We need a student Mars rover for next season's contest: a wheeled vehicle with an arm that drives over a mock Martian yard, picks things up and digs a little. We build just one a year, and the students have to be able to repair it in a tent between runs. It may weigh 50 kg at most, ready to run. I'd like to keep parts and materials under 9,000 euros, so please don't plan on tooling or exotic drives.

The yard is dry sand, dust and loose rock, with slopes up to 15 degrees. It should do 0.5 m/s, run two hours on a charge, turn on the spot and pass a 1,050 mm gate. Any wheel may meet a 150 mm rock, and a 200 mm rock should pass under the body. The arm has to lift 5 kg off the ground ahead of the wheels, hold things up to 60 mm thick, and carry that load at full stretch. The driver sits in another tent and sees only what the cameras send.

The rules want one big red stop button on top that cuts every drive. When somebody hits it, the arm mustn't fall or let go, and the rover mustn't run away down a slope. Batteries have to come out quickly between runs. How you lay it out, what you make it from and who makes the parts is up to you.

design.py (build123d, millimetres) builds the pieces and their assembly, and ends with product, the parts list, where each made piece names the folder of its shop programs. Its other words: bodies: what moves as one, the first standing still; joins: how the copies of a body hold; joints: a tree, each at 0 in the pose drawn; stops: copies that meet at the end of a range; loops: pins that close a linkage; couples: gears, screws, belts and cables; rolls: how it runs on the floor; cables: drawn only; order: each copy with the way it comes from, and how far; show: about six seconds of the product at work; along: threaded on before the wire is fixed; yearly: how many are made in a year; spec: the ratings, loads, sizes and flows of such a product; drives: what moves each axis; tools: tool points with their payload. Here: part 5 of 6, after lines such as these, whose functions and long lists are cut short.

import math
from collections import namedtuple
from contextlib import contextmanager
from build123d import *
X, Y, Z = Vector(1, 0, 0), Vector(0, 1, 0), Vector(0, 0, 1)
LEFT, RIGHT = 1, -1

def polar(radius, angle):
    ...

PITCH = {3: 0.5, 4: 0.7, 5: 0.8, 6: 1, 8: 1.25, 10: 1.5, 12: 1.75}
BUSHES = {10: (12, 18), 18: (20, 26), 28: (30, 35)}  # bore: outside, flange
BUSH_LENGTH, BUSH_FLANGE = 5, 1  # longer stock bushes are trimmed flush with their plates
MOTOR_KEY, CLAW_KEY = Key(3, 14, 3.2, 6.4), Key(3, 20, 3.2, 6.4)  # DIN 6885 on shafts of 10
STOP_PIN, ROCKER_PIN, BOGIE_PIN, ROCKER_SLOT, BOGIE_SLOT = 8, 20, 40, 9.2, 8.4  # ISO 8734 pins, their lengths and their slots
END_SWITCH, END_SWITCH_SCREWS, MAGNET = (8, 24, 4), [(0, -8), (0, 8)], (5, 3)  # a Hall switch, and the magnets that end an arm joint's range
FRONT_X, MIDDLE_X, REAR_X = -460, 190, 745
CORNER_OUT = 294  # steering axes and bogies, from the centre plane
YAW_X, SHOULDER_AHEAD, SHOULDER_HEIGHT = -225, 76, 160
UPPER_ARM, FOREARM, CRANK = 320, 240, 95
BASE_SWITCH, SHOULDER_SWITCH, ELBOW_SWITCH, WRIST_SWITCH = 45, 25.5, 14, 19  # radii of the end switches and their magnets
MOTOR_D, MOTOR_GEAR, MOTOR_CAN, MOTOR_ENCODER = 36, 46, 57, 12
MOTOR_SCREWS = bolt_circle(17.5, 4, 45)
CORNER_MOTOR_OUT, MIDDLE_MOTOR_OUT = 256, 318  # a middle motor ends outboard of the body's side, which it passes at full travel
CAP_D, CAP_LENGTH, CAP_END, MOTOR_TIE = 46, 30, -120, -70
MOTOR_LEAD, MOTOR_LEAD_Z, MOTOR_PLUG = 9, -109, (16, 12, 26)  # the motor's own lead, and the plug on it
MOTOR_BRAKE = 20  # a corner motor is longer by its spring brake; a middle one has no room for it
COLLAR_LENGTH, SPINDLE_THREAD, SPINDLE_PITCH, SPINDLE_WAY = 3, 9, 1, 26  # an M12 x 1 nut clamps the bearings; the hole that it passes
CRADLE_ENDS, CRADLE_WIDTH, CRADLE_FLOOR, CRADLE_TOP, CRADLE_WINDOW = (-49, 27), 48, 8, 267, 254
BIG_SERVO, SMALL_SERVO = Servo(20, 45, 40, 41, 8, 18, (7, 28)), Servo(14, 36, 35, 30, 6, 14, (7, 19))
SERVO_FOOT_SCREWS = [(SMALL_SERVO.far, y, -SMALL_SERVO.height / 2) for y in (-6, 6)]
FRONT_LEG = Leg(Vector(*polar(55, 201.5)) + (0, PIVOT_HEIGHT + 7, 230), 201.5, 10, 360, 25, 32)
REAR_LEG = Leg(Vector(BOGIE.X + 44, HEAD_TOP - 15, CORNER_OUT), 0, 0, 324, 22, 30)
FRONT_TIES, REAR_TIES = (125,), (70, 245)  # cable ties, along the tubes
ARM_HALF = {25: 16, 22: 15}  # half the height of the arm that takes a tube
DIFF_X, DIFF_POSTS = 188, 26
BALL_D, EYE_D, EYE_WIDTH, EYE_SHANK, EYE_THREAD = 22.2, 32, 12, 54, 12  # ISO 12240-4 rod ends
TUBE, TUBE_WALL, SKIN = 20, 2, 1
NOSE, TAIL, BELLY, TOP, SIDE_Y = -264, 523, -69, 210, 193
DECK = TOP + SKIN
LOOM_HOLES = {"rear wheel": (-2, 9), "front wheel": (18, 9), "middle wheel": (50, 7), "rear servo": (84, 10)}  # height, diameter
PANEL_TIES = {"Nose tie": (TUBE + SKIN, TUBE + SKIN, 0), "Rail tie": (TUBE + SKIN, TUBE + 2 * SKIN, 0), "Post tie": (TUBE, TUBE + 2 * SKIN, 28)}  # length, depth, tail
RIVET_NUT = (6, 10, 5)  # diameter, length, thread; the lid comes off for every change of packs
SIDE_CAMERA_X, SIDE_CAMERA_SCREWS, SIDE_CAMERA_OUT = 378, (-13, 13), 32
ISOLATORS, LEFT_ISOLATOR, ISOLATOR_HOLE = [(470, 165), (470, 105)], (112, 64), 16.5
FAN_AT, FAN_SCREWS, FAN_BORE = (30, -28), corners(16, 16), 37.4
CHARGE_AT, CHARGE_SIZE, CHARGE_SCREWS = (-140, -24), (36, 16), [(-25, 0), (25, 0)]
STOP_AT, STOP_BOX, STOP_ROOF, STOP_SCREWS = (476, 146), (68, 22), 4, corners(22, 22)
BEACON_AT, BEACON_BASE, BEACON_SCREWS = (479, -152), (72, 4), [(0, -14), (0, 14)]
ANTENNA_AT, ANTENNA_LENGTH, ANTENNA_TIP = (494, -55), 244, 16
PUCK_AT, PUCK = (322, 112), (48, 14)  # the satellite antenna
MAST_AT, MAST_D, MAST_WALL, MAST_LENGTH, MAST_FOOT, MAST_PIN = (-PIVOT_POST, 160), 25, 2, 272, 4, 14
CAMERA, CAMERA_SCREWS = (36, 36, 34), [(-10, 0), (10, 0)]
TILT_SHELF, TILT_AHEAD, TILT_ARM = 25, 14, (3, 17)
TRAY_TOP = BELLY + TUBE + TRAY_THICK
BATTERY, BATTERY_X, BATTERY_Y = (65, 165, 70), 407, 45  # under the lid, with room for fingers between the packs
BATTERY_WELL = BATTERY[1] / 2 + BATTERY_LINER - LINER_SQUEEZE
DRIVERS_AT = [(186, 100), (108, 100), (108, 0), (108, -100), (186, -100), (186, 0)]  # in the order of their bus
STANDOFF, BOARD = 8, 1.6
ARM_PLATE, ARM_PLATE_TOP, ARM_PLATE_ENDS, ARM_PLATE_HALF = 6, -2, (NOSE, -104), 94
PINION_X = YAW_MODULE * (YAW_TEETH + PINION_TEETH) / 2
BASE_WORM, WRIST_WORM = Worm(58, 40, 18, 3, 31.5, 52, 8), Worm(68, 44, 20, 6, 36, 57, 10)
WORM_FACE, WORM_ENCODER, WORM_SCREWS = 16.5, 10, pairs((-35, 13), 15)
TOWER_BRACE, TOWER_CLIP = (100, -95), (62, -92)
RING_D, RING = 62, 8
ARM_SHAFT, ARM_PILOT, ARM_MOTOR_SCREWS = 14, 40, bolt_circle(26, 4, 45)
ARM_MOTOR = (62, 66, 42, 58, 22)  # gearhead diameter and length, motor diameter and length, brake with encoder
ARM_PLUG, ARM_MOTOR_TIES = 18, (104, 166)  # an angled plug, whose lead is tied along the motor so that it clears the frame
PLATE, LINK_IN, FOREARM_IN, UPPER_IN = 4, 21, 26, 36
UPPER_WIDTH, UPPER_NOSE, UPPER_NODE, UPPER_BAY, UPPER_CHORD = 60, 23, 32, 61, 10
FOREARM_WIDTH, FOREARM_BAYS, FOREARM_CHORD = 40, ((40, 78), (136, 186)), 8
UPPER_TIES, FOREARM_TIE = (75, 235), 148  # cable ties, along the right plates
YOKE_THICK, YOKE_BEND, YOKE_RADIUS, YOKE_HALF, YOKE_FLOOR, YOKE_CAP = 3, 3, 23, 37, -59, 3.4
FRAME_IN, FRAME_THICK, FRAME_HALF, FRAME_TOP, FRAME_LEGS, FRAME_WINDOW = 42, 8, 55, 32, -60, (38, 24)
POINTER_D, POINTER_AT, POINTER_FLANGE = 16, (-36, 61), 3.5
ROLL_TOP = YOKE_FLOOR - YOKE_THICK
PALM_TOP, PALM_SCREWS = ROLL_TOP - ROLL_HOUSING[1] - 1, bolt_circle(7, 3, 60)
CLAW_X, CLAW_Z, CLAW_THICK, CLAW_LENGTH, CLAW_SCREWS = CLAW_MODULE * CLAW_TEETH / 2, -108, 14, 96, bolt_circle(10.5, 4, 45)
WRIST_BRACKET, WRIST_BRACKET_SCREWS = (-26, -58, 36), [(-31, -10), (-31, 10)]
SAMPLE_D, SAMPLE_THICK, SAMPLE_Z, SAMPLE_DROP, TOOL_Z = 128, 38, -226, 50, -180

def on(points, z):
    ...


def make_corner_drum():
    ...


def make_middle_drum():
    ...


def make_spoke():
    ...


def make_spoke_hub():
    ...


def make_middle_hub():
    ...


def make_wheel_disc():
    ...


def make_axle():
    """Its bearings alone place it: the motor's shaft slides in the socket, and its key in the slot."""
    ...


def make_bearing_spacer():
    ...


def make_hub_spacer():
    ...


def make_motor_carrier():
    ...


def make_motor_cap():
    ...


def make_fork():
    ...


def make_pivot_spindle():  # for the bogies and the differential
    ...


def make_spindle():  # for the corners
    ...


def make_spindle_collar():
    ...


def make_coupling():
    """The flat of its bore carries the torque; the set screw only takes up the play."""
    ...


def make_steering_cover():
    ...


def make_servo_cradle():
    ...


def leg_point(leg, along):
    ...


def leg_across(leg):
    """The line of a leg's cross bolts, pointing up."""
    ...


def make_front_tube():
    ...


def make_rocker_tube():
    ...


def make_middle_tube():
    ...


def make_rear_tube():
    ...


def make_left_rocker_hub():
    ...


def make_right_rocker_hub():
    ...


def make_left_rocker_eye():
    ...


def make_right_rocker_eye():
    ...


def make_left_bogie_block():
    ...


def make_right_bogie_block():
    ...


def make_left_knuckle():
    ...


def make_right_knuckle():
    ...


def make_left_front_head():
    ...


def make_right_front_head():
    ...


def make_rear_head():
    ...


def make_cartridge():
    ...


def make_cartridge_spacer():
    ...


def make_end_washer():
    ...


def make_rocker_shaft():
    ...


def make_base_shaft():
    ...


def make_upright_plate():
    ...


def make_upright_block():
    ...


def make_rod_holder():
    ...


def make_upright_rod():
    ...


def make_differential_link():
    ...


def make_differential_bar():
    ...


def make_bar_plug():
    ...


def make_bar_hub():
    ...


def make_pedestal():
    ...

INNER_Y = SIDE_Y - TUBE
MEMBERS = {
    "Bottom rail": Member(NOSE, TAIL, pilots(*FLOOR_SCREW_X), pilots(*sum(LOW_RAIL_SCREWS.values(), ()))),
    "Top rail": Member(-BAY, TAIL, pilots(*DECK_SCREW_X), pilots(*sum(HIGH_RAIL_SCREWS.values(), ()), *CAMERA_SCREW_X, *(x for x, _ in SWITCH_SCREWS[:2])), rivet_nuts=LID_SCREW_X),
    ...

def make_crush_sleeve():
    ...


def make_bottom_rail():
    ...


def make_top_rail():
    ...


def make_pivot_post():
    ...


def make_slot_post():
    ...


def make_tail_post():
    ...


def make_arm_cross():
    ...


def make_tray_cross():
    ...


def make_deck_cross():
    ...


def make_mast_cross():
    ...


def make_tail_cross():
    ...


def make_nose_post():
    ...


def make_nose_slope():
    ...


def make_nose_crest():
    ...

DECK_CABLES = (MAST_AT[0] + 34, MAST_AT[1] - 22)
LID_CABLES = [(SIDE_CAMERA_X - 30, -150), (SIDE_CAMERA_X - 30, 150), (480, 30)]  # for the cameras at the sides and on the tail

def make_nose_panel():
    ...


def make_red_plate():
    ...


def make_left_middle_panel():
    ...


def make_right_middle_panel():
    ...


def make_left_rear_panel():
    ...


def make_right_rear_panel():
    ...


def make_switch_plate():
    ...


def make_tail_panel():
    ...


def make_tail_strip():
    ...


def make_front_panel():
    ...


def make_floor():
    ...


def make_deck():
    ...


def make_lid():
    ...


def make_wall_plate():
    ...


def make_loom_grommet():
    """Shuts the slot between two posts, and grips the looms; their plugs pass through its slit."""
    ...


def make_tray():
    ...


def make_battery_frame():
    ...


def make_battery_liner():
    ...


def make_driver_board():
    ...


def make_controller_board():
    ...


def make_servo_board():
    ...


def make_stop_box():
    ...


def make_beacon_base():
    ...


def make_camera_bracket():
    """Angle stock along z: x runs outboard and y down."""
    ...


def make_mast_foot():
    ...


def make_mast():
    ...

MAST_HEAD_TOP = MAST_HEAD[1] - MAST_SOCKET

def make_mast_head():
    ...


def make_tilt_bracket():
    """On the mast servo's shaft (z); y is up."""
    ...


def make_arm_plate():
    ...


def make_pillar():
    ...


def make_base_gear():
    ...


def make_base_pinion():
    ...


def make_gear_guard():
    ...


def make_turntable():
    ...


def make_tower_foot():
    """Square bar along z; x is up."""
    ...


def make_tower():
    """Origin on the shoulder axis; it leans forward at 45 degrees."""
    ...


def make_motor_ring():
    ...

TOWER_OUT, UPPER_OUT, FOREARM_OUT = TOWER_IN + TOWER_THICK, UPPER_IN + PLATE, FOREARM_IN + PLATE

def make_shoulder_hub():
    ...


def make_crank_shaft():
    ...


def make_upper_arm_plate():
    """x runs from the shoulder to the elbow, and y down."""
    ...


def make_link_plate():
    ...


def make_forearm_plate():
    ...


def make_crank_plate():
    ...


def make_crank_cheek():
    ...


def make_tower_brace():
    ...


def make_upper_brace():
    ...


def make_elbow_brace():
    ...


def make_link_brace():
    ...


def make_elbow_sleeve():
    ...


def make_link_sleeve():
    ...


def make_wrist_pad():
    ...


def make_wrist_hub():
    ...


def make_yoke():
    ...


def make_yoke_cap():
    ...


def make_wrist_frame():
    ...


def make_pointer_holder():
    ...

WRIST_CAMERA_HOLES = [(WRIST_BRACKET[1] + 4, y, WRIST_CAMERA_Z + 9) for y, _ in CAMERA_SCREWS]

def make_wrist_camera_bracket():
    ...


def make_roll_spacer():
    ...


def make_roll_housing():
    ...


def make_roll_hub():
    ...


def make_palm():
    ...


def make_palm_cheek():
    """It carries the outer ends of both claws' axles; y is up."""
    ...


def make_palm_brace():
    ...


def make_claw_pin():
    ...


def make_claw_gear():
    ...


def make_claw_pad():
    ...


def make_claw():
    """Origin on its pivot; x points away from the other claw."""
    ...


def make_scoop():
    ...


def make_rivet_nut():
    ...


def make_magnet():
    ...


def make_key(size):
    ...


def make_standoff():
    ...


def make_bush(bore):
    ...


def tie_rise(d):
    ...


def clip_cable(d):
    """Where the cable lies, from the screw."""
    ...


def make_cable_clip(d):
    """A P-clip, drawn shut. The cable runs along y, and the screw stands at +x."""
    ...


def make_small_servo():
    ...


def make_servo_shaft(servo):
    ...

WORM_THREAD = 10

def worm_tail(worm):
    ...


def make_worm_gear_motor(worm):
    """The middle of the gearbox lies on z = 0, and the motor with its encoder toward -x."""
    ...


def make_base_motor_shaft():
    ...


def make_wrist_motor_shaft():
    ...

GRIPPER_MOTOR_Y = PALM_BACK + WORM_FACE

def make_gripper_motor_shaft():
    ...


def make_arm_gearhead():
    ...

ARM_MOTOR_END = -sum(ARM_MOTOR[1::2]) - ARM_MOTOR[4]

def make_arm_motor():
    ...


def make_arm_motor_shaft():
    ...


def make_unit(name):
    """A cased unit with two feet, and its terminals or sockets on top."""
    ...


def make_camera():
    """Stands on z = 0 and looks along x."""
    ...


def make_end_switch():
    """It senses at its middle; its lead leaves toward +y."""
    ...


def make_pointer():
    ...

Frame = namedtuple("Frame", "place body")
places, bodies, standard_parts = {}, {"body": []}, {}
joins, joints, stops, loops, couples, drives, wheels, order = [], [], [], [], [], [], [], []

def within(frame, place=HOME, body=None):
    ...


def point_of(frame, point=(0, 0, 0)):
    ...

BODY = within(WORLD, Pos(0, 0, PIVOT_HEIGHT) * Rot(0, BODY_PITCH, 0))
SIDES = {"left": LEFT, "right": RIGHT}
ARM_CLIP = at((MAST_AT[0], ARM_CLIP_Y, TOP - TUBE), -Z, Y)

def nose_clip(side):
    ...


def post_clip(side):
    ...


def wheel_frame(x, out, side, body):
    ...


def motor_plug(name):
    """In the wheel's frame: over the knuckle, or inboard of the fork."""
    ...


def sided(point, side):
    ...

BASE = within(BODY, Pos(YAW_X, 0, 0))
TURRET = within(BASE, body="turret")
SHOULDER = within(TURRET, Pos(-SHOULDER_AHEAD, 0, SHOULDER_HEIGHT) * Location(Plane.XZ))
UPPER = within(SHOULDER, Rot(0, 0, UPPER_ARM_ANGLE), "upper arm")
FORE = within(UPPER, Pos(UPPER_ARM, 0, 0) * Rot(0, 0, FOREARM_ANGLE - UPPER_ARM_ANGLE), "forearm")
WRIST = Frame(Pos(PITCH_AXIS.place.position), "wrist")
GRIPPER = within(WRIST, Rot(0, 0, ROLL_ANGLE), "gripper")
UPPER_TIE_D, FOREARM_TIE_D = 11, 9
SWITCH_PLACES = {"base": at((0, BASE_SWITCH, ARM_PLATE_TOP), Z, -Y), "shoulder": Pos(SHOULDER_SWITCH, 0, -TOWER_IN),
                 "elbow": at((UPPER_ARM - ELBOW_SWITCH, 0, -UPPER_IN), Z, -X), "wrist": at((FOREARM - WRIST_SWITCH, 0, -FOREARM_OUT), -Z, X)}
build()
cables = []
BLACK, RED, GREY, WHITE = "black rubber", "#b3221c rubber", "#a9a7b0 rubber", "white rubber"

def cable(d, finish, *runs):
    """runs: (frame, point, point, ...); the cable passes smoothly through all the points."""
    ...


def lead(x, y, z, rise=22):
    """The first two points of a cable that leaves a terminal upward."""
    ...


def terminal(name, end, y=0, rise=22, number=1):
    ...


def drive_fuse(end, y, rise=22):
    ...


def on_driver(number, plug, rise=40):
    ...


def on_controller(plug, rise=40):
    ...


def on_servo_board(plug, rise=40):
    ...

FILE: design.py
def jumper(d, finish, start, end, arch):
    """From one lead to another, in an arch that high over the rocker axis."""
    middle = (Vector(start[-1]) + Vector(end[-1])) / 2
    cable(d, finish, (BODY, *start, (middle.X, middle.Y, arch), *end[::-1]))


def clipped(place, d, shift=(0, 0, 0)):
    """Forward through a clip."""
    centre = (place * Pos(clip_cable(d))).position + Vector(shift)
    return [centre + X * 14, centre, centre - X * 14]


def wire_body():
    """No lead but their own crosses over the packs; those to the lid are slack enough to lay it aside."""
    pack_top, inner, plug_x = TRAY_TOP + BATTERY[2] + 9, SIDE_Y - 34, BATTERY_X + BATTERY[1] / 2 - 10
    for number, y, (x, z), height in zip((1, 2), (-BATTERY_Y, BATTERY_Y), ISOLATORS, (84, 64)):
        jumper(5, RED, lead(plug_x, y + 5, pack_top, 22), terminal("Pack fuse", 1, 0, 55, number), height - 14)
        cable(5, RED, (BODY, *terminal("Pack fuse", -1, 0, 60, number), (x - 22, inner - 50, z - 30), (x + 8, inner - 28, z), (x + 8, inner, z)))
        cable(5, RED, (BODY, (x - 8, inner, z), (x - 12, inner - 30, z), (x - 60, inner - 44, z - 36), *terminal("Fuse block", 1, 20 * number - 24, 50)[::-1]))
        cable(5, BLACK, (BODY, *lead(plug_x, y - 5, pack_top, 22), (plug_x + 4, y + 34, height), (plug_x - 26, 100, height), *terminal("Fuse block", 1, 8 * number - 26, 50)[::-1]))
    front = BATTERY_X - BATTERY_WELL - 12
    cable(5, RED, (BODY, *terminal("Fuse block", -1, -16, 40), (front, 56, 46), (front, -60, 46), (380, -104, 52), *terminal("Contactor", -1, 8, 26)[::-1]))
    jumper(6, RED, terminal("Contactor", 1, 0, 30), drive_fuse(1, -10, 46), 62)
    jumper(5, RED, drive_fuse(-1, -18, 24), terminal("Servo converter", 1, -24, 24), 26)
    jumper(6, RED, terminal("Servo converter", -1, 24, 26), on_servo_board("supply", 44), 32)
    for number in range(1, len(DRIVERS_AT) + 1):
        jumper(4, RED, drive_fuse(-1, 22 - 6 * number, 34), on_driver(number, "supply", 44), 62 - 4 * number)
        jumper(3, GREY, on_driver(number - 1, "bus out", 24) if number > 1 else on_controller("bus", 24), on_driver(number, "bus in", 24), 4)
    jumper(4, RED, terminal("Fuse block", -1, -6, 50), terminal("Computer converter", 1, 0, 50), 70)
    x, z = LEFT_ISOLATOR
    cable(3, RED, (BODY, *terminal("Fuse block", -1, 4, 60), (240, -20, 84), (x + 30, 44 - inner, z + 6), (x + 8, 18 - inner, z), (x + 8, -inner, z)))
    cable(3, RED, (BODY, (x - 8, -inner, z), (x - 8, 30 - inner, z), (170, -40, 76), *on_controller("supply", 60)[::-1]))
    cable(3, GREY, (BODY, *on_controller("contactor", 50), (front - 8, -60, 38), (380, -118, 44), *terminal("Contactor", -1, -8, 20)[::-1]))
    jumper(3, GREY, on_controller("servos", 30), on_servo_board("bus", 30), 12)
    jumper(4, BLACK, on_controller("computer", 56), terminal("Computer", 1, 44, 50), 66)
    jumper(4, RED, terminal("Computer converter", -1, -10), terminal("Computer", -1, 30, 14), 24)
    jumper(4, RED, terminal("Computer converter", -1, 10), terminal("Radio", -1, -20, 18), 16)
    jumper(3, BLACK, terminal("Navigation receiver", 1, -6, 30), terminal("Computer", 1, 34, 16), 20)
    jumper(5, "#2a5fb4 rubber", terminal("Radio", -1, 10, 30), terminal("Computer", -1, 10, 24), 50)
    cable(2, RED, (BODY, *on_controller("fan", 40), (330, 144, 26), (480, 146, 20), (504, 104, 0), (TAIL - 14, FAN_AT[0] + 20, FAN_AT[1] + 32), (TAIL - 5, FAN_AT[0] + 8, FAN_AT[1] + 20)))
    cable(5, RED, (BODY, (TAIL + SKIN - 16, *CHARGE_AT), (TAIL - 34, CHARGE_AT[0] - 2, CHARGE_AT[1] + 2), (440, -152, 20), (340, -130, 66), (front, -50, 74), (front, 60, 74), *terminal("Fuse block", -1, 16, 60)[::-1]))
    cable(4, BLACK, (BODY, *terminal("Radio", 1, 20, 50), (200, 70, 120), (330, 10, 130), (440, -40, 124), *lead(*ANTENNA_AT, DECK - 10, -34)[::-1]))
    cable(3, BLACK, (BODY, *terminal("Navigation receiver", 1, 6, 60), (170, 30, 110), (280, 60, 90), *lead(*PUCK_AT, DECK - 10, -50)[::-1]))
    jumper(4, WHITE, on_controller("stop", 80), lead(*STOP_AT, DECK + STOP_BOX[1] - 47, -3)[:1] + [(STOP_AT[0] - 30, STOP_AT[1] - 20, TOP - 40)], 140)
    jumper(3, BLACK, on_controller("beacon", 80), lead(*BEACON_AT, DECK + BEACON_BASE[1], -50), 125)
    for (x, y), slot in zip(LID_CABLES, (-30, -18)):
        side = math.copysign(1, y)
        cable(4, BLACK, (BODY, (SIDE_CAMERA_X, side * (SIDE_Y + SKIN + SIDE_CAMERA_OUT - CAMERA[0] / 2), DECK + 20), (SIDE_CAMERA_X - 6, side * 182, DECK + 26),
                         (x, y + side * 4, DECK + 16), (x, y, DECK - 20), (x - 70, y / 2, 110), (140, -70, 104), *terminal("Computer", 1, slot, 50)[::-1]))
    x, y = LID_CABLES[2]
    cable(4, BLACK, (BODY, (TAIL + SKIN + SIDE_CAMERA_OUT - CAMERA[0] / 2, 0, DECK + 20), (TAIL - 11, 8, DECK + 26), (x + 4, y, DECK + 16), (x, y, DECK - 20),
                     (420, 24, 156), (300, 0, 150), (150, -76, 112), *terminal("Computer", 1, -6, 50)[::-1]))


def into_plug(name, frame, shift=0):
    """The last two points of a wheel's loom."""
    _, plug, z = motor_plug(name).position
    return frame, *((shift, plug + MOTOR_PLUG[2] / 2 + y, z) for y in (0, -4))


def motor_lead(name, frame, shift=0):
    """A wheel motor's own lead: down from its plug, under its tie and into its sleeve."""
    rise, (_, plug, z) = tie_rise(MOTOR_D), motor_plug(name).position
    brake = 0 if "middle" in name else MOTOR_BRAKE
    way = [*((plug - MOTOR_PLUG[2] / 2 + y, z) for y in (4, 0)), (rise + 6, -54), (rise, MOTOR_TIE), (rise + 5, -85 - brake), (rise + 14, -98 - brake),
           (rise + 9, MOTOR_LEAD_Z - brake), (CAP_D / 2 - 2, MOTOR_LEAD_Z - brake)]
    return frame, *((shift, y, z) for y, z in way)


def wire_leg(name, side):
    profile = Location(Plane.XZ)
    run = lambda body, *points: (Frame(profile, body), *(sided(Vector(p), side) for p in points))
    inside = lambda *points: (BODY, *((x, -side * out, z) for x, out, z in points))
    slot = lambda loom, shift=0: inside(*((DIFF_X + shift, out, LOOM_HOLES[loom][0]) for out in (INNER_Y - 20, INNER_Y, SIDE_Y)))
    rocker, bogie, outer, inner = f"{name} rocker", f"{name} bogie", *((4, 5) if side == LEFT else (2, 1))
    over = lambda leg, along: leg_point(leg, along) + leg_across(leg) * tie_rise(leg.d)
    front, rear = (wheel_frame(x, CORNER_MOTOR_OUT, side, f"{name} {end} steering") for end, x in (("front", FRONT_X), ("rear", REAR_X)))
    middle = wheel_frame(MIDDLE_X, MIDDLE_MOTOR_OUT, side, bogie)
    low, socket_z = (CRADLE_TOP + z for z in BIG_SERVO.sockets)
    cable(LOOM_HOLES["front wheel"][1], BLACK, (BODY, *on_driver(outer, "A", 40)), inside((120, 104, 44), (172, 112, 30)), slot("front wheel"),
          run(rocker, (165, 322, 245), (95, 314, 274), (0, 338, 270), (-85, 330, 268), over(FRONT_LEG, FRONT_TIES[0]), over(FRONT_LEG, 215), (-318, 240, 268), (-368, 226, 252),
              (-396, 250, 215), (-432, 258, 186), (-458, 218, 196)), into_plug("front", front))
    cable(MOTOR_LEAD, BLACK, motor_lead("front", front))
    cable(10, BLACK, (BODY, *on_servo_board(f"{name} front", 70)), inside((170, 50, 84), (20, 100, 100), (-110, 138, 70)), (BODY, *clipped(nose_clip(side), 10)), inside((-248, 160, 18), (-284, 160, 2)),
          run(rocker, (-305, 300, 170), (-335, 258, 196), (-366, 244, 244), (-398, low - 8, CORNER_OUT - 10), (-418, low, CORNER_OUT), (FRONT_X + BIG_SERVO.near - 4, low, CORNER_OUT)))
    cable(LOOM_HOLES["rear servo"][1], BLACK, (BODY, *on_servo_board(f"{name} rear", 80)), inside((215, 100, 86)), slot("rear servo"), inside((198, 218, 72), (222, 228, -10)),
          run(bogie, (285, 220, 226), (370, 178, 228), (455, 194, 250), (530, 246, 282), (600, 296, CORNER_OUT), (660, 314, CORNER_OUT), (REAR_X - BIG_SERVO.near - 20, socket_z, CORNER_OUT), (REAR_X - BIG_SERVO.near + 4, socket_z, CORNER_OUT)))
    cable(LOOM_HOLES["rear wheel"][1], BLACK, (BODY, *on_driver(inner, "A", 40)), inside((160, 96, 34), (184, 112, 8)), slot("rear wheel"), run(rocker, (200, 324, 232), (232, 330, 280), (300, 318, 322)),
          run(bogie, (366, 282, 326), (408, 238, 304), over(REAR_LEG, REAR_TIES[0]), over(REAR_LEG, sum(REAR_TIES) / 2) + leg_across(REAR_LEG), over(REAR_LEG, REAR_TIES[1]), (670, 230, 282), (696, 254, 238), (726, 258, 196), (745, 216, 198)), into_plug("rear", rear))
    cable(MOTOR_LEAD, BLACK, motor_lead("rear", rear))
    for shift, finish in ((-1.75, RED), (1.75, BLACK)):
        cable(3.5, finish, (BODY, *on_driver(outer, "B", 60)), inside((178 + shift, 128, 52)), slot("middle wheel", shift), inside((196 + shift, 232, 56)),
              run(rocker, (214 + 3 * shift, 384, 290), (234 + 3 * shift, 326, 336), (222 + 2 * shift, 256, 316)), run(bogie, (MIDDLE_X + shift, 222, 274)),
              into_plug("middle", middle, side * shift))
        cable(3.5, finish, motor_lead("middle", middle, side * shift))
    # The arm motor's lead runs in along the motor and down the tower; a hanging loop gives it the base's whole travel.
    (gear, can), (near, far) = (tie_rise(d) for d in ARM_MOTOR[:4:2]), ARM_MOTOR_TIES
    held = clip_cable(7)
    along = [(can, 0, TOWER_OUT + RING - ARM_MOTOR_END - ARM_PLUG), (can, 0, far), (gear - 1, 0, 136), (gear, 0, near), (gear, -16, 84), (28, -56, 78), (30, -90, 70),
             *((TOWER_CLIP[0] + x, TOWER_CLIP[1] + held.X, TOWER_OUT + held.Z) for x in (-8, 8)), (112, -102, 76), (150, -98, 88)]
    cable(7, GREY, (SHOULDER, *((x, y, side * z) for x, y, z in along)), inside((-112, 108, 44), (-98, 116, -4), (-92, 134, -26), (-98, 152, -6), (-92, 164, 26)),
          (BODY, *clipped(post_clip(side), 7)[::-1]), inside((30, 156, 58), (110, 120, 70)), (BODY, *on_driver(inner, "B", 60)[::-1]))
    jumper(3, BLACK, on_driver(inner, "B", 30), on_controller(f"{name} brake", 30), 26)


def switch_lead(frame, axis):
    return within(frame, SWITCH_PLACES[axis]), *((0, END_SWITCH[1] / 2 + y, END_SWITCH[2] / 2) for y in (-1, 5))


def arm_loom(start, across, rise):
    """One cable of the bundle from the tray to the forearm, link by link. across, rise: its place in the bundle."""
    top, side = (UPPER_CHORD - UPPER_WIDTH) / 2 - tie_rise(UPPER_TIE_D), -UPPER_IN - PLATE / 2
    upright = lambda *points: [(x, y + across, z + rise) for x, y, z in points]
    flat = lambda *points: [(x, y - rise, z - across) for x, y, z in points]
    return [(BODY, *start, *upright((90, 10, 130), (20, 2, 178)), *clipped(ARM_CLIP, 12, (0, across, rise)), *upright((-100, 0, 160), (-140, 2, 138))), (TURRET, *upright((30, 4, 146))),
            (TURRET, *upright((2, 6, 184), (-38, 12, 216))),
            (UPPER, *flat((36, top - 10, side + 4), (UPPER_TIES[0], top, side), (120, top - 16, side + 8), (180, top - 16, side + 8), (UPPER_TIES[1], top, side))),
            (UPPER, *flat((280, top - 2, -22), (UPPER_ARM + 2, -20, -8))), (FORE, *flat((-8, -20, -8), (45, -24, -12)))]


def forearm_loom(across, rise):
    front, side = (FOREARM_CHORD - FOREARM_WIDTH) / 2 - tie_rise(FOREARM_TIE_D), -FOREARM_IN - PLATE / 2
    return FORE, (105, front - rise, side + 3 - across), (FOREARM_TIE, front - rise, side - across)


def wire_arm():
    motor_z, end = ARM_PLATE_TOP - ARM_PLATE - WORM_FACE, YAW_X + PINION_X - worm_tail(BASE_WORM)
    cable(5, BLACK, (BODY, (end - 5, 0, motor_z + 13), (end - 5, 0, motor_z + 45), (-20, 10, 56), (50, 30, 60), *on_driver(3, "A", 60)[::-1]))
    cable(2, BLACK, (within(BASE, SWITCH_PLACES["base"]), (0, END_SWITCH[1] / 2 - 1, END_SWITCH[2] / 2)), (BASE, (19, BASE_SWITCH, -2), (27, BASE_SWITCH, -11), (50, BASE_SWITCH, -20)),
          (BODY, (-110, 40, -22), (-78, 30, 10), (-20, 18, 48), (50, -10, 44), *on_driver(3, "A ends", 50)[::-1]))
    lead_in = lambda frame, axis: (switch_lead(frame, axis)[0], *switch_lead(frame, axis)[:0:-1])
    cable(2, BLACK, *arm_loom(on_driver(5, "B ends", 90), 4.5, -1)[:2], (SHOULDER, (76, 8, -30), (52, 32, -46), (32, 30, -50)), lead_in(SHOULDER, "shoulder"))
    cable(2, BLACK, *arm_loom(on_driver(1, "B ends", 90), 0, -4.5)[:4], (UPPER, (276, -38, -34), (300, -32, -34)), lead_in(UPPER, "elbow"))
    cable(2, BLACK, *arm_loom(on_driver(3, "B ends", 90), -1.5, 4.5), forearm_loom(0, -3.5), (FORE, (186, -30, -31), (214, -28, -32)), lead_in(FORE, "wrist"))
    tail, socket_z = FOREARM + worm_tail(WRIST_WORM), YOKE_FLOOR + SMALL_SERVO.sockets[1]
    cable(5, BLACK, *arm_loom(on_driver(3, "B", 90), -2.8, -1.5), (FORE, (CRANK - 5, -17, -4), (tail - 14, -9, 0), (tail, -6, 0)))
    cable(4, BLACK, *arm_loom(on_servo_board("roll", 90), 1.7, -2), forearm_loom(2.5, -1), (FORE, (180, -38, -28), (204, -68, -27)),
          (WRIST, (-74, 26, 6), (-50, 25, -14), (-32, 14, -35), (4 - SMALL_SERVO.near, 3, socket_z)))
    camera = (WRIST_BRACKET[1] - CAMERA[2] / 2, CAMERA[1] / 2, WRIST_CAMERA_HOLES[0][2])
    cable(3, BLACK, *arm_loom(terminal("Computer", 1, 22, 90), 3.2, 2.2), forearm_loom(0, 3), (FORE, (178, -46, -28), (200, -84, -30)),
          (WRIST, (-108, 34, 0), (-114, 44, -45), (-98, 50, -68), (-78, 44, -52), (camera[0], 32, camera[2]), camera))
    top = FRAME_TOP + 58
    cable(2, BLACK, *arm_loom(on_controller("pointer", 90), -4, 2), (within(WRIST, body=FORE.body), (-30, 30, top + 44), (-35, 56, top + 30), *lead(*POINTER_AT, top, 12)[::-1]))
    turn = [(*polar(39, 190 - 40 * k), ROLL_TOP - 6 - 0.6 * k) for k in range(11)]  # a loose turn, which the roll winds and unwinds
    encoder = CLAW_X + worm_tail(WRIST_WORM) + WORM_ENCODER / 2
    cable(4, BLACK, *arm_loom(on_driver(6, "A", 90), -0.5, 2), forearm_loom(-2.5, -1), (FORE, (176, -48, -21), (192, -94, -16)),
          (WRIST, (-120, 6, 18), (-98, -8, -10), (-58, -20, -14), (-44, -26, -34), (-44, -26, YOKE_FLOOR + 4), (-43, -17, ROLL_TOP - 4), *turn),
          (GRIPPER, (-48, 26, PALM_TOP + 4), (-74, 40, PALM_TOP + 4), (encoder + 3, GRIPPER_MOTOR_Y, PALM_TOP - 2), (encoder, GRIPPER_MOTOR_Y, CLAW_Z + 14)))


def wire_mast():
    foot, (x, y) = within(BODY, Pos(*MAST_AT, DECK)), DECK_CABLES
    axis = MAST_FOOT + MAST_LENGTH + MAST_HEAD_TOP + SMALL_SERVO.far
    camera = within(foot, Pos(-TILT_AHEAD + CAMERA[0] / 2, 0, axis + TILT_SHELF + 4 + CAMERA[2] / 2), "mast camera")
    cable(4, BLACK, (camera, (0, 0, 0), (22, 0, -4)), (foot, (66, 0, axis - 10), (76, -4, 210), (58, -12, 130), (40, -20, 60)),
          (BODY, (x + 3, y, DECK + 14), (x + 3, y, DECK - 30), (10, 80, 130), (40, -20, 90), *terminal("Computer", 1, 8, 50)[::-1]))
    spiral = [(*polar(MAST_D / 2 + 3.5, 45 * k - 45), 34 + 11 * k) for k in range(18)]
    cable(4, RED, (BODY, *on_servo_board("mast", 70), (200, 70, 150), (x + 30, y - 10, DECK - 50), (x - 3, y, DECK - 14), (x - 3, y, DECK + 10)),
          (foot, *spiral, (24, 16, 240), (18, 28, 270), (4, 28, axis + 4), (0, 20, axis + 19), (0, 8, axis + 18), (0, SMALL_SERVO.sockets[1] - SMALL_SERVO.height / 2, axis + SMALL_SERVO.near - 4)))


wire_body()
for hand, sign in SIDES.items():
    wire_leg(hand, sign)
wire_arm()
wire_mast()


# ================================================================ product
ALUMINIUM, SHEET, EXTRUDED = "aluminium 6061-T6", "aluminium 5052-H32", "aluminium 6063-T6"
MADE = [
    (ALUMINIUM, "aluminium", "Spoke hub, Middle hub, Crush sleeve, Bearing spacer, Hub spacer, Motor carrier, Spindle collar, Left rocker hub, Right rocker hub, Left rocker eye, Right rocker eye, "
     "Left bogie block, Right bogie block, Left knuckle, Right knuckle, Left front head, Right front head, Rear head, Cartridge, Cartridge spacer, End washer, Upright plate, "
     "Rod holder, Differential link, Bar plug, Bar hub, Pedestal, Wall plate, Tray, Mast foot, Arm plate, Turntable, Tower foot, Tower, Upper arm plate, Link plate, Forearm plate, Crank plate, "
     "Tower brace, Upper brace, Elbow brace, Link brace, Palm brace, Roll hub, Roll spacer, Front tube, Rocker tube, Middle tube, Rear tube, Differential bar, Mast, Pillar"),
    (EXTRUDED, "aluminium", ", ".join(MEMBERS) + ", Camera bracket"),
    ("aluminium 6061-T4", "aluminium", "Spoke"),
    ("aluminium 7075-T6", "aluminium", "Crank shaft"),
    (ALUMINIUM, "#d8231a paint", "Wheel disc"),
    (ALUMINIUM, "#8fae3a anodised aluminium", "Elbow sleeve, Link sleeve"),
    (SHEET, "aluminium", "Fork, Tail strip, Floor"),
    (SHEET, "#1d1a1c paint", "Nose panel, Left middle panel, Right middle panel, Left rear panel, Right rear panel, Tail panel, Front panel, Deck, Lid, Yoke"),
    (SHEET, "#a3132f paint", "Red plate"),
    (SHEET, "white paint", "Switch plate"),
    (SHEET, "#f0481c paint", "Palm, Palm cheek"),
    ("alloy steel 42CrMo4", "zinc steel", "Axle, Spindle, Pivot spindle, Coupling, Rocker shaft, Base shaft, Upright rod, Shoulder hub, Wrist hub, Claw pin"),
    ("brass C360", "brass", "Base pinion"),
    ("aluminium 7075-T6", "black anodised aluminium", "Base gear, Claw gear"),
    (ALUMINIUM, "black anodised aluminium", "Roll housing"),
    (ALUMINIUM, "white paint", "White motor ring"),
    (ALUMINIUM, "#b0222c paint", "Red motor ring"),
    ("rubber EPDM", "black rubber", "Loom grommet, Claw pad"),
    ("foam", "black foam", "Battery liner"),
    ("PA6", "#e8dc8a plastic", "Corner drum, Middle drum"),
    ("PETG", "#ead23c plastic", "Steering cover"),
    ("PETG", "#f2b90f plastic", "Upright block, Mast head, Crank cheek, Yoke cap, Yellow servo cradle"),
    ("PETG", "#f0308f plastic", "Servo cradle"),
    ("PETG", "#6dbb2c plastic", "Green motor cap"),
    ("PETG", "#2a7fd0 plastic", "Blue motor cap, Pointer holder"),
    ("PETG", "#c8342a plastic", "Red motor cap, Wrist camera bracket"),
    ("PETG", "#1f2f9a plastic", "Wrist frame, Beacon base"),
    ("PETG", "#f0481c plastic", "Scoop"),
    ("PETG", "#27505e plastic", "Claw"),
    ("PETG", "#d9d6d2 plastic", "Stop box"),
    ("PETG", "black plastic", "Battery frame, Tilt bracket, Gear guard, Wrist pad"),
    ("FR4", "green plastic", "Driver board, Controller board, Servo board"),
]


def folder(name):
    """Pieces that differ only in colour share a folder."""
    words = name.lower().split()
    return "_".join(words[-2:] if words[-2:] in (["motor", "cap"], ["motor", "ring"], ["servo", "cradle"]) else words)


def thread(male, size, start, end, pitch=None):
    return {"male": male, "d": size, "pitch": pitch or PITCH[size], "from": list(Vector(start)), "to": list(Vector(end))}


def tapped(points, size, way, depth):
    return [thread(False, size, p, Vector(p) + way * depth) for p in points]


def sold(name, finish, material, grams, threads=()):
    return {"bought": name, "finish": finish, "material": material, "grams": grams} | ({"threads": list(threads)} if threads else {})


WHEEL_MOTOR = "planetary gear motor, 42 mm gearbox 139:1, 24 V, 2.3 A, 65 rpm, 5 N m, keyed shaft, sealed encoder and lead"
BRAKED_WHEEL_MOTOR = WHEEL_MOTOR + ", 5 W spring brake that holds 5 N m at the shaft"
STEERING_SERVO, LIGHT_SERVO = "bus servo 65 x 40, 14.8 V, 10 N m at 6.3 A stall, 12-bit encoder", "bus servo 50 x 35, 14.8 V, 3 N m at 2 A stall, 12-bit encoder"
GRIPPER_MOTOR = "worm gear motor 68 x 44, long keyed 10 mm shaft, 24 V, 1.4 A, 5 rpm, 12 N m, encoder"
BASE_MOTOR, WRIST_MOTOR = "worm gear motor 58 x 40, 24 V, 10 rpm, 3.5 N m, encoder", "worm gear motor 68 x 44, two keyed 10 mm shafts, 24 V, 1.4 A, 5 rpm, 12 N m, encoder"
ARM_GEAR_MOTOR = "planetary gear motor 62 mm, 24 V, 1.4 A, 2.5 rpm, 50 N m, brake and encoder"
STOP_BUTTON = "mushroom emergency stop 22 mm, latching, 2 NC, 24 V, 3 A"
ISOLATOR, BEACON, ROD_END = "battery isolator key switch, 48 V, 100 A", "amber LED beacon 50 mm, 24 V, 3 W", "rod end M12, male, with high-misalignment inserts for an M8 screw, 27 degrees, 17 kN"
WORM_THREADS = [t for way in (1, -1) for t in tapped(on(WORM_SCREWS, way * WORM_FACE), 4, Z * -way, WORM_THREAD)]
CAMERA_THREADS = tapped(on(CAMERA_SCREWS + [(y, x) for x, y in CAMERA_SCREWS], 0), 3, Z, 6)
BOUGHT = {
    "Wheel gearbox": sold(WHEEL_MOTOR, "steel", "steel", 320, tapped(on(MOTOR_SCREWS, 0), 4, -Z, 10)),
    "Wheel motor": sold(WHEEL_MOTOR, "black paint", "steel", 227),
    "Wheel motor shaft": sold(WHEEL_MOTOR, "steel", "steel", 16),
    "Braked wheel gearbox": sold(BRAKED_WHEEL_MOTOR, "steel", "steel", 320, tapped(on(MOTOR_SCREWS, 0), 4, -Z, 10)),
    "Braked wheel motor": sold(BRAKED_WHEEL_MOTOR, "black paint", "steel", 327),
    "Braked wheel motor shaft": sold(BRAKED_WHEEL_MOTOR, "steel", "steel", 16),
    "Motor plug": sold("sealed in-line plug and socket, 8 ways, keyed and latched, 8 A", "white plastic", "PA6", 6),
    "Steering servo": sold(STEERING_SERVO, "black plastic", "aluminium", 158),
    "Steering servo shaft": sold(STEERING_SERVO, "steel", "steel", 9),
    "Gripper motor": sold(GRIPPER_MOTOR, "black paint", "zinc", 530, WORM_THREADS),
    "Gripper motor shaft": sold(GRIPPER_MOTOR, "steel", "steel", 46),
    **{name: sold(LIGHT_SERVO, "black plastic", "aluminium", 76, tapped(SERVO_FOOT_SCREWS, 3, -X, 6)) for name in ("Roll servo", "Mast servo")},
    **{name + " shaft": sold(LIGHT_SERVO, "steel", "steel", 4, tapped([(0, 0, SMALL_SERVO.reach)], 3, -Z, 7)) for name in ("Roll servo", "Mast servo")},
    "Base motor": sold(BASE_MOTOR, "zinc steel", "zinc", 380, WORM_THREADS),
    "Base motor shaft": sold(BASE_MOTOR, "steel", "steel", 18),
    "Wrist motor": sold(WRIST_MOTOR, "zinc steel", "zinc", 530, WORM_THREADS),
    "Wrist motor shaft": sold(WRIST_MOTOR, "steel", "steel", 40),
    "Arm gearhead": sold(ARM_GEAR_MOTOR, "steel", "steel", 1200, tapped(on(ARM_MOTOR_SCREWS, 0), 5, -Z, 12)),
    "Arm motor": sold(ARM_GEAR_MOTOR, "black paint", "steel", 520),
    "Arm motor shaft": sold(ARM_GEAR_MOTOR, "steel", "steel", 49),
    "Key": sold("parallel key DIN6885 A 4 x 4 x 16, steel C45", "steel", "steel", 1.9),
    "Claw key": sold("parallel key DIN6885 A 3 x 3 x 20, steel C45", "steel", "steel", 1.4),
    "Spring pin": sold("slotted spring pin ISO 8752 4 x 18, heavy duty, 11.24 kN", "blackened steel", "spring steel", 1.053),
    "Rivet nut": sold("blind rivet nut M4, flush head, sheet 0.5-3, steel", "zinc steel", "steel", 1.1, tapped([(0, 0, RIVET_NUT[2] - RIVET_NUT[1])], 4, -Z, RIVET_NUT[2])),
    **{f"{name} stop pin": sold(f"hardened dowel pin {STOP_PIN} m6 x {length}, steel, ISO 8734", "ground steel", "hardened steel, 60 HRC", round(0.39 * length, 1))
       for name, length in (("Rocker", ROCKER_PIN), ("Bogie", BOGIE_PIN))},
    "Axle washer": sold("large or penny washer ISO7093 M5, 15 x 1, zinc steel", "zinc steel", "steel", 1.2),
    "Standoff": sold("brass board standoff M3 x 8, male-female", "brass", "brass", 1.7, [thread(True, 3, (0, 0, 0), (0, 0, -6)), thread(False, 3, (0, 0, STANDOFF), (0, 0, 2))]),
    **{f"Bush {bore}": sold(f"flanged plain bush {bore} x {d} x {BUSH_LENGTH}, flange {flange}, plastic", "dark grey plastic", "acetal (POM)", round(bore / 20, 1)) for bore, (d, flange) in BUSHES.items()},
    "Rod end eye": sold(ROD_END, "zinc steel", "steel", 68, [thread(True, EYE_THREAD, X * 21, X * EYE_SHANK)]),
    "Rod end ball": sold(ROD_END, "steel", "steel", 39),
    **{f"Cable tie {d}": sold("cable tie 3.6 x 300, nylon, 180 N", "white plastic", "PA6", 1) | {"flexible": True} for d in (FOREARM_TIE_D, UPPER_TIE_D, *ARM_HALF, MOTOR_D, *ARM_MOTOR[:4:2])},
    **{name: sold("cable tie 3.6 x 140, nylon, 180 N", "white plastic", "PA6", 0.6) | {"flexible": True} for name in PANEL_TIES},
    **{f"Cable clip {d}": sold(f"nylon P-clip {d} mm, 10 wide, M4, black", "black plastic", "PA6", grams) | {"flexible": True} for d, grams in ((7, 0.7), (10, 0.85), (12, 1))},
    "Battery strap": sold("hook-and-loop battery strap 25 x 350", "black plastic", "PA6", 8) | {"flexible": True},
    "Battery": sold("lithium polymer pack 6S, 22.2 V, 12 Ah, with protection board and thermistor", "#2b3f8c plastic", "lithium cell", 1620),
    "Pack fuse": sold("bolt-down fuse 40 A, 32 V, in its covered holder", "black plastic", "PA6", 45),
    "Fuse block": sold("blade fuse block, 8 ways with negative bus, 32 V, 60 A", "black plastic", "PA6", 130),

    "Contactor": sold("DC contactor, 24 V coil 2 W, 80 A", "black plastic", "PA6", 190),
    "Servo converter": sold("DC converter 24 V to 14.8 V, 30 A", "aluminium", "aluminium", 260),
    "Computer converter": sold("DC converter 24 V to 12 V, 8 A", "aluminium", "aluminium", 100),
    "Navigation receiver": sold("GNSS receiver with inertial unit, USB, 5 V, 1 W", "black plastic", "ABS", 35),
    "Satellite antenna": sold("active GNSS antenna 48 mm, M8 stud, fed through its coaxial lead", "black plastic", "ABS", 45, [thread(True, 8, (0, 0, 0), (0, 0, -12))]),
    "End switch": sold("flat Hall sensor 24 x 8, 5 V, north and south outputs, 5 mT", "black plastic", "PBT-GF30", 1.5),
    "Computer": sold("fanless computer, 12 V, 25 W", "dark grey paint", "aluminium", 560),
    "Radio": sold("Ethernet radio 2.4 GHz, 12 V, 7 W", "white plastic", "ABS", 180),
    "Camera": sold("USB camera 36 x 36, 5 V, 1 W", "black plastic", "ABS", 45, CAMERA_THREADS),
    "Wrist camera": sold("USB camera 36 x 36, 5 V, 1 W", "#1a8f96 plastic", "ABS", 45, CAMERA_THREADS),
    "Pointer": sold("laser pointer module 16 mm, 5 V, 1 mW", "black paint", "aluminium", 28),
    "Stop button": sold(STOP_BUTTON, "black plastic", "PA6", 14, [thread(True, 22, (0, 0, -0.5), (0, 0, -13), 1.5)]),
    "Stop button head": sold(STOP_BUTTON, "#d92b35 plastic", "PA6", 14),
    "Stop button nut": sold(STOP_BUTTON, "black plastic", "PA6", 4, [thread(False, 22, (0, 0, -STOP_ROOF), (0, 0, -STOP_ROOF - 6), 1.5)]),
    "Stop button contacts": sold(STOP_BUTTON, "dark grey plastic", "PA6", 28),
    "Isolator": sold(ISOLATOR, "black plastic", "PA6", 70, [thread(True, 16, (0, 0, 0), (0, 0, 12), 1)]),
    "Isolator nut": sold(ISOLATOR, "zinc steel", "steel", 6, [thread(False, 16, (0, 0, 0), (0, 0, 4), 1)]),
    "Isolator key": sold(ISOLATOR, "#c8202c plastic", "PA6", 5),
    "Beacon": sold(BEACON, "black plastic", "ABS", 35, tapped(on(BEACON_SCREWS, 0), 4, Z, 8)),
    "Beacon lens": sold(BEACON, "#ff8a12 plastic", "PC", 25),
    "Antenna": sold("rod antenna 2.4 GHz, 8 dBi, sprung foot with M8 stud", "white plastic", "ABS", 70, [thread(True, 8, (0, 0, 0), (0, 0, -12))]),
    "Fan": sold("case fan 40 mm, 24 V, 1 W", "#c8202c plastic", "PBT-GF30", 14),
    "Charge socket": sold("panel socket XT90, 90 A", "#2a5fb4 plastic", "PA6", 22),
    "Grommet": sold("open grommet for a 16 hole in 1 sheet", "black rubber", "rubber", 1.5),
    "Sample": sold("wooden disc 128 x 38", "beech", "beech", 340) | {"prop": True},
    "Thin nut": {"bought": "ISO4035 M8"},
    "Jam nut": {"bought": f"ISO4035 M{EYE_THREAD}"},
    "Spindle nut": {"bought": f"ISO4035 M12x{SPINDLE_PITCH}"},
    "Magnet": {"bought": "MAGNET 5x3"},
}

pieces = {name: {"folder": folder(name), "material": material, "finish": finish} for material, finish, names in MADE for name in names.split(", ")}
pieces |= BOUGHT | {name: {"bought": standard} | ({"finish": "stainless steel"} if name.startswith(("Cap", "Button", "Countersunk")) else {})
                    for name, standard in standard_parts.items()}


def steered(angle):
    return {f"{side} {end} steering": way * angle for side in SIDES for end, way in (("front", 1), ("rear", -1))}


product = {
    "name": "Merih-2 Mars rover",
    "yearly": 1,
    "pieces": pieces,
    "bodies": bodies,
    "joins": joins,
    "joints": joints,
    "stops": stops,
    "loops": loops,
    "couples": couples,
    "drives": drives,
    "tools": [{"on": "Palm-1", "at": point_of(GRIPPER, Z * TOOL_Z), "payload_kg": 5}],
    "rolls": {"along": [-1, 0, 0], "wheels": wheels},
    "cables": cables,
    "order": order,
    "show": [{"move": {"roll": 400, "mast tilt": 25}, "seconds": 1.2},
             {"move": {"shoulder": 40, "elbow": 30, "wrist pitch": 40, **steered(35)}, "seconds": 1.1},
             {"move": {"base": 45, "wrist roll": 110, "mast tilt": -15}, "seconds": 0.8},
             {"move": {"base": 0, "shoulder": 0, "elbow": 10, "wrist pitch": 80, **steered(0)}, "seconds": 0.9},
             {"move": {"shoulder": -56, "elbow": 58, "mast tilt": 30}, "seconds": 1},
             {"move": {"shoulder": -15, "elbow": 15}, "seconds": 0.6},
             {"move": {"shoulder": -23, "elbow": 23, "wrist pitch": 0}, "seconds": 0.6},
             {"move": {"grip": 20}, "seconds": 0.3},
             {"move": {"shoulder": -14, "elbow": 14, "sample": SAMPLE_DROP}, "seconds": 0.5}],
    "spec": {"grams": 51400,
             "volts": 22.2, "run_hours": 2},
}

if __name__ == "__main__":
    assembly = Compound(children=[
        *[place * piece for piece in [make_bottom_rail()] for place in places["Bottom rail"]],  # Bottom rail
        *[place * piece for piece in [make_arm_cross()] for place in places["Arm cross"]],  # Arm cross
        *[place * piece for piece in [make_tray_cross()] for place in places["Tray cross"]],  # Tray cross
        *[place * piece for piece in [make_tail_cross()] for place in places["Tail cross"]],  # Tail cross
        *[place * piece for piece in [make_pivot_post()] for place in places["Pivot post"]],  # Pivot post
        *[place * piece for piece in [make_slot_post()] for place in places["Slot post"]],  # Slot post
        *[place * piece for piece in [make_tail_post()] for place in places["Tail post"]],  # Tail post
        *[place * piece for piece in [make_top_rail()] for place in places["Top rail"]],  # Top rail
        *[place * piece for piece in [make_nose_post()] for place in places["Nose post"]],  # Nose post
        *[place * piece for piece in [make_nose_slope()] for place in places["Nose slope"]],  # Nose slope
        *[place * piece for piece in [make_nose_crest()] for place in places["Nose crest"]],  # Nose crest
        *[place * piece for piece in [make_mast_cross()] for place in places["Mast cross"]],  # Mast cross
        *[place * piece for piece in [make_deck_cross()] for place in places["Deck cross"]],  # Deck cross
        *[place * piece for piece in [make_wall_plate()] for place in places["Wall plate"]],  # Wall plate
        *[place * piece for piece in [make_cartridge()] for place in places["Cartridge"]],  # Cartridge
        *[place * piece for piece in [make_cartridge_spacer()] for place in places["Cartridge spacer"]],  # Cartridge spacer
        *[place * piece for piece in [make_crush_sleeve()] for place in places["Crush sleeve"]],  # Crush sleeve
        *[place * piece for piece in [make_tray()] for place in places["Tray"]],  # Tray
        *[place * piece for piece in [make_battery_frame()] for place in places["Battery frame"]],  # Battery frame
        *[place * piece for piece in [make_battery_liner()] for place in places["Battery liner"]],  # Battery liner
        *[place * piece for piece in [make_driver_board()] for place in places["Driver board"]],  # Driver board
        *[place * piece for piece in [make_controller_board()] for place in places["Controller board"]],  # Controller board
        *[place * piece for piece in [make_servo_board()] for place in places["Servo board"]],  # Servo board
        *[place * piece for piece in [make_loom_grommet()] for place in places["Loom grommet"]],  # Loom grommet
        *[place * piece for piece in [make_pillar()] for place in places["Pillar"]],  # Pillar
        *[place * piece for piece in [make_arm_plate()] for place in places["Arm plate"]],  # Arm plate
        *[place * piece for piece in [make_base_pinion()] for place in places["Base pinion"]],  # Base pinion
        *[place * piece for piece in [make_gear_guard()] for place in places["Gear guard"]],  # Gear guard
        *[place * piece for piece in [make_crank_shaft()] for place in places["Crank shaft"]],  # Crank shaft
        *[place * piece for piece in [make_crank_plate()] for place in places["Crank plate"]],  # Crank plate
        *[place * piece for piece in [make_crank_cheek()] for place in places["Crank cheek"]],  # Crank cheek
        *[place * piece for piece in [make_link_plate()] for place in places["Link plate"]],  # Link plate
        *[place * piece for piece in [make_link_brace()] for place in places["Link brace"]],  # Link brace
        *[place * piece for piece in [make_link_sleeve()] for place in places["Link sleeve"]],  # Link sleeve
        *[place * piece for piece in [make_wrist_pad()] for place in places["Wrist pad"]],  # Wrist pad
        *[place * piece for piece in [make_forearm_plate()] for place in places["Forearm plate"]],  # Forearm plate
        *[place * piece for piece in [make_wrist_hub()] for place in places["Wrist hub"]],  # Wrist hub
        *[place * piece for piece in [make_elbow_brace()] for place in places["Elbow brace"]],  # Elbow brace
        *[place * piece for piece in [make_upper_arm_plate()] for place in places["Upper arm plate"]],  # Upper arm plate
        *[place * piece for piece in [make_elbow_sleeve()] for place in places["Elbow sleeve"]],  # Elbow sleeve
        *[place * piece for piece in [make_upper_brace()] for place in places["Upper brace"]],  # Upper brace
        *[place * piece for piece in [make_shoulder_hub()] for place in places["Shoulder hub"]],  # Shoulder hub
        *[place * piece for piece in [make_tower()] for place in places["Tower"]],  # Tower
        *[place * piece for piece in [make_motor_ring()] for place in places["White motor ring"]],  # White motor ring
        *[place * piece for piece in [make_motor_ring()] for place in places["Red motor ring"]],  # Red motor ring
        *[place * piece for piece in [make_tower_brace()] for place in places["Tower brace"]],  # Tower brace
        *[place * piece for piece in [make_turntable()] for place in places["Turntable"]],  # Turntable
        *[place * piece for piece in [make_tower_foot()] for place in places["Tower foot"]],  # Tower foot
        *[place * piece for piece in [make_base_gear()] for place in places["Base gear"]],  # Base gear
        *[place * piece for piece in [make_base_shaft()] for place in places["Base shaft"]],  # Base shaft
        *[place * piece for piece in [make_end_washer()] for place in places["End washer"]],  # End washer
        *[place * piece for piece in [make_yoke()] for place in places["Yoke"]],  # Yoke
        *[place * piece for piece in [make_wrist_camera_bracket()] for place in places["Wrist camera bracket"]],  # Wrist camera bracket
        *[place * piece for piece in [make_roll_hub()] for place in places["Roll hub"]],  # Roll hub
        *[place * piece for piece in [make_roll_housing()] for place in places["Roll housing"]],  # Roll housing
        *[place * piece for piece in [make_roll_spacer()] for place in places["Roll spacer"]],  # Roll spacer
        *[place * piece for piece in [make_palm()] for place in places["Palm"]],  # Palm
        *[place * piece for piece in [make_claw_pin()] for place in places["Claw pin"]],  # Claw pin
        *[place * piece for piece in [make_palm_brace()] for place in places["Palm brace"]],  # Palm brace
        *[place * piece for piece in [make_claw_gear()] for place in places["Claw gear"]],  # Claw gear
        *[place * piece for piece in [make_claw()] for place in places["Claw"]],  # Claw
        *[place * piece for piece in [make_claw_pad()] for place in places["Claw pad"]],  # Claw pad
        *[place * piece for piece in [make_palm_cheek()] for place in places["Palm cheek"]],  # Palm cheek
        *[place * piece for piece in [make_scoop()] for place in places["Scoop"]],  # Scoop
        *[place * piece for piece in [make_yoke_cap()] for place in places["Yoke cap"]],  # Yoke cap
        *[place * piece for piece in [make_wrist_frame()] for place in places["Wrist frame"]],  # Wrist frame
        *[place * piece for piece in [make_pointer_holder()] for place in places["Pointer holder"]],  # Pointer holder
        *[place * piece for piece in [make_floor()] for place in places["Floor"]],  # Floor
        *[place * piece for piece in [make_nose_panel()] for place in places["Nose panel"]],  # Nose panel
        *[place * piece for piece in [make_left_middle_panel()] for place in places["Left middle panel"]],  # Left middle panel
        *[place * piece for piece in [make_left_rear_panel()] for place in places["Left rear panel"]],  # Left rear panel
        *[place * piece for piece in [make_red_plate()] for place in places["Red plate"]],  # Red plate
        *[place * piece for piece in [make_camera_bracket()] for place in places["Camera bracket"]],  # Camera bracket
        *[place * piece for piece in [make_left_rocker_hub()] for place in places["Left rocker hub"]],  # Left rocker hub
        *[place * piece for piece in [make_rocker_shaft()] for place in places["Rocker shaft"]],  # Rocker shaft
        *[place * piece for piece in [make_upright_plate()] for place in places["Upright plate"]],  # Upright plate
        *[place * piece for piece in [make_upright_block()] for place in places["Upright block"]],  # Upright block
        *[place * piece for piece in [make_rod_holder()] for place in places["Rod holder"]],  # Rod holder
        *[place * piece for piece in [make_upright_rod()] for place in places["Upright rod"]],  # Upright rod
        *[place * piece for piece in [make_front_tube()] for place in places["Front tube"]],  # Front tube
        *[place * piece for piece in [make_left_front_head()] for place in places["Left front head"]],  # Left front head
        *[place * piece for piece in [make_bearing_spacer()] for place in places["Bearing spacer"]],  # Bearing spacer
        *[place * piece for piece in [make_fork()] for place in places["Fork"]],  # Fork
        *[place * piece for piece in [make_spindle()] for place in places["Spindle"]],  # Spindle
        *[place * piece for piece in [make_motor_cap()] for place in places["Green motor cap"]],  # Green motor cap
        *[place * piece for piece in [make_axle()] for place in places["Axle"]],  # Axle
        *[place * piece for piece in [make_motor_carrier()] for place in places["Motor carrier"]],  # Motor carrier
        *[place * piece for piece in [make_hub_spacer()] for place in places["Hub spacer"]],  # Hub spacer
        *[place * piece for piece in [make_spindle_collar()] for place in places["Spindle collar"]],  # Spindle collar
        *[place * piece for piece in [make_coupling()] for place in places["Coupling"]],  # Coupling
        *[place * piece for piece in [make_steering_cover()] for place in places["Steering cover"]],  # Steering cover
        *[place * piece for piece in [make_servo_cradle()] for place in places["Servo cradle"]],  # Servo cradle
        *[place * piece for piece in [make_rocker_tube()] for place in places["Rocker tube"]],  # Rocker tube
        *[place * piece for piece in [make_left_rocker_eye()] for place in places["Left rocker eye"]],  # Left rocker eye
        *[place * piece for piece in [make_left_bogie_block()] for place in places["Left bogie block"]],  # Left bogie block
        *[place * piece for piece in [make_pivot_spindle()] for place in places["Pivot spindle"]],  # Pivot spindle
        *[place * piece for piece in [make_middle_tube()] for place in places["Middle tube"]],  # Middle tube
        *[place * piece for piece in [make_left_knuckle()] for place in places["Left knuckle"]],  # Left knuckle
        *[place * piece for piece in [make_motor_cap()] for place in places["Red motor cap"]],  # Red motor cap
        *[place * piece for piece in [make_rear_tube()] for place in places["Rear tube"]],  # Rear tube
        *[place * piece for piece in [make_rear_head()] for place in places["Rear head"]],  # Rear head
        *[place * piece for piece in [make_motor_cap()] for place in places["Blue motor cap"]],  # Blue motor cap
        *[place * piece for piece in [make_wheel_disc()] for place in places["Wheel disc"]],  # Wheel disc
        *[place * piece for piece in [make_middle_hub()] for place in places["Middle hub"]],  # Middle hub
        *[place * piece for piece in [make_middle_drum()] for place in places["Middle drum"]],  # Middle drum
        *[place * piece for piece in [make_spoke_hub()] for place in places["Spoke hub"]],  # Spoke hub
        *[place * piece for piece in [make_spoke()] for place in places["Spoke"]],  # Spoke
        *[place * piece for piece in [make_corner_drum()] for place in places["Corner drum"]],  # Corner drum
        *[place * piece for piece in [make_right_middle_panel()] for place in places["Right middle panel"]],  # Right middle panel
        *[place * piece for piece in [make_right_rear_panel()] for place in places["Right rear panel"]],  # Right rear panel
        *[place * piece for piece in [make_switch_plate()] for place in places["Switch plate"]],  # Switch plate
        *[place * piece for piece in [make_right_rocker_hub()] for place in places["Right rocker hub"]],  # Right rocker hub
        *[place * piece for piece in [make_right_front_head()] for place in places["Right front head"]],  # Right front head
        *[place * piece for piece in [make_servo_cradle()] for place in places["Yellow servo cradle"]],  # Yellow servo cradle
        *[place * piece for piece in [make_right_rocker_eye()] for place in places["Right rocker eye"]],  # Right rocker eye
        *[place * piece for piece in [make_right_bogie_block()] for place in places["Right bogie block"]],  # Right bogie block
        *[place * piece for piece in [make_right_knuckle()] for place in places["Right knuckle"]],  # Right knuckle
        *[place * piece for piece in [make_deck()] for place in places["Deck"]],  # Deck
        *[place * piece for piece in [make_mast_foot()] for place in places["Mast foot"]],  # Mast foot
        *[place * piece for piece in [make_mast()] for place in places["Mast"]],  # Mast
        *[place * piece for piece in [make_mast_head()] for place in places["Mast head"]],  # Mast head
        *[place * piece for piece in [make_tilt_bracket()] for place in places["Tilt bracket"]],  # Tilt bracket
        *[place * piece for piece in [make_bar_hub()] for place in places["Bar hub"]],  # Bar hub
        *[place * piece for piece in [make_differential_bar()] for place in places["Differential bar"]],  # Differential bar
        *[place * piece for piece in [make_bar_plug()] for place in places["Bar plug"]],  # Bar plug
        *[place * piece for piece in [make_pedestal()] for place in places["Pedestal"]],  # Pedestal
        *[place * piece for piece in [make_differential_link()] for place in places["Differential link"]],  # Differential link
        *[place * piece for piece in [make_tail_strip()] for place in places["Tail strip"]],  # Tail strip
        *[place * piece for piece in [make_tail_panel()] for place in places["Tail panel"]],  # Tail panel
        *[place * piece for piece in [make_front_panel()] for place in places["Front panel"]],  # Front panel
        *[place * piece for piece in [make_lid()] for place in places["Lid"]],  # Lid
        *[place * piece for piece in [make_stop_box()] for place in places["Stop box"]],  # Stop box
        *[place * piece for piece in [make_beacon_base()] for place in places["Beacon base"]],  # Beacon base
        *[place * piece for piece in [make_rivet_nut()] for place in places["Rivet nut"]],  # Rivet nut
        *[place * piece for piece in [make_standoff()] for place in places["Standoff"]],  # Standoff
        *[place * piece for piece in [make_unit("Pack fuse")] for place in places["Pack fuse"]],  # Pack fuse
        *[place * piece for piece in [make_unit("Fuse block")] for place in places["Fuse block"]],  # Fuse block
        *[place * piece for piece in [make_unit("Contactor")] for place in places["Contactor"]],  # Contactor
        *[place * piece for piece in [make_unit("Servo converter")] for place in places["Servo converter"]],  # Servo converter
        *[place * piece for piece in [make_unit("Computer converter")] for place in places["Computer converter"]],  # Computer converter
        *[place * piece for piece in [make_unit("Navigation receiver")] for place in places["Navigation receiver"]],  # Navigation receiver
        *[place * piece for piece in [make_unit("Computer")] for place in places["Computer"]],  # Computer
        *[place * piece for piece in [make_unit("Radio")] for place in places["Radio"]],  # Radio
        *[place * piece for piece in [make_cable_clip(12)] for place in places["Cable clip 12"]],  # Cable clip 12
        *[place * piece for piece in [make_cable_clip(10)] for place in places["Cable clip 10"]],  # Cable clip 10
        *[place * piece for piece in [make_cable_clip(7)] for place in places["Cable clip 7"]],  # Cable clip 7
        *[place * piece for piece in [make_worm_gear_motor(BASE_WORM)] for place in places["Base motor"]],  # Base motor
        *[place * piece for piece in [make_base_motor_shaft()] for place in places["Base motor shaft"]],  # Base motor shaft
        *[place * piece for piece in [make_end_switch()] for place in places["End switch"]],  # End switch
        *[place * piece for piece in [make_bush(10)] for place in places["Bush 10"]],  # Bush 10
        *[place * piece for piece in [make_worm_gear_motor(WRIST_WORM)] for place in places["Wrist motor"]],  # Wrist motor
        *[place * piece for piece in [make_wrist_motor_shaft()] for place in places["Wrist motor shaft"]],  # Wrist motor shaft
        *[place * piece for piece in [make_bush(18)] for place in places["Bush 18"]],  # Bush 18
        *[place * piece for piece in [make_magnet()] for place in places["Magnet"]],  # Magnet
        *[place * piece for piece in [make_bush(28)] for place in places["Bush 28"]],  # Bush 28
        *[place * piece for piece in [make_arm_gearhead()] for place in places["Arm gearhead"]],  # Arm gearhead
        *[place * piece for piece in [make_arm_motor()] for place in places["Arm motor"]],  # Arm motor
        *[place * piece for piece in [make_arm_motor_shaft()] for place in places["Arm motor shaft"]],  # Arm motor shaft
        *[place * piece for piece in [make_small_servo()] for place in places["Roll servo"]],  # Roll servo
        *[place * piece for piece in [make_servo_shaft(SMALL_SERVO)] for place in places["Roll servo shaft"]],  # Roll servo shaft
        *[place * piece for piece in [make_camera()] for place in places["Wrist camera"]],  # Wrist camera
        *[place * piece for piece in [make_worm_gear_motor(WRIST_WORM)] for place in places["Gripper motor"]],  # Gripper motor
        *[place * piece for piece in [make_gripper_motor_shaft()] for place in places["Gripper motor shaft"]],  # Gripper motor shaft
        *[place * piece for piece in [make_key(CLAW_KEY)] for place in places["Claw key"]],  # Claw key
        *[place * piece for piece in [make_pointer()] for place in places["Pointer"]],  # Pointer
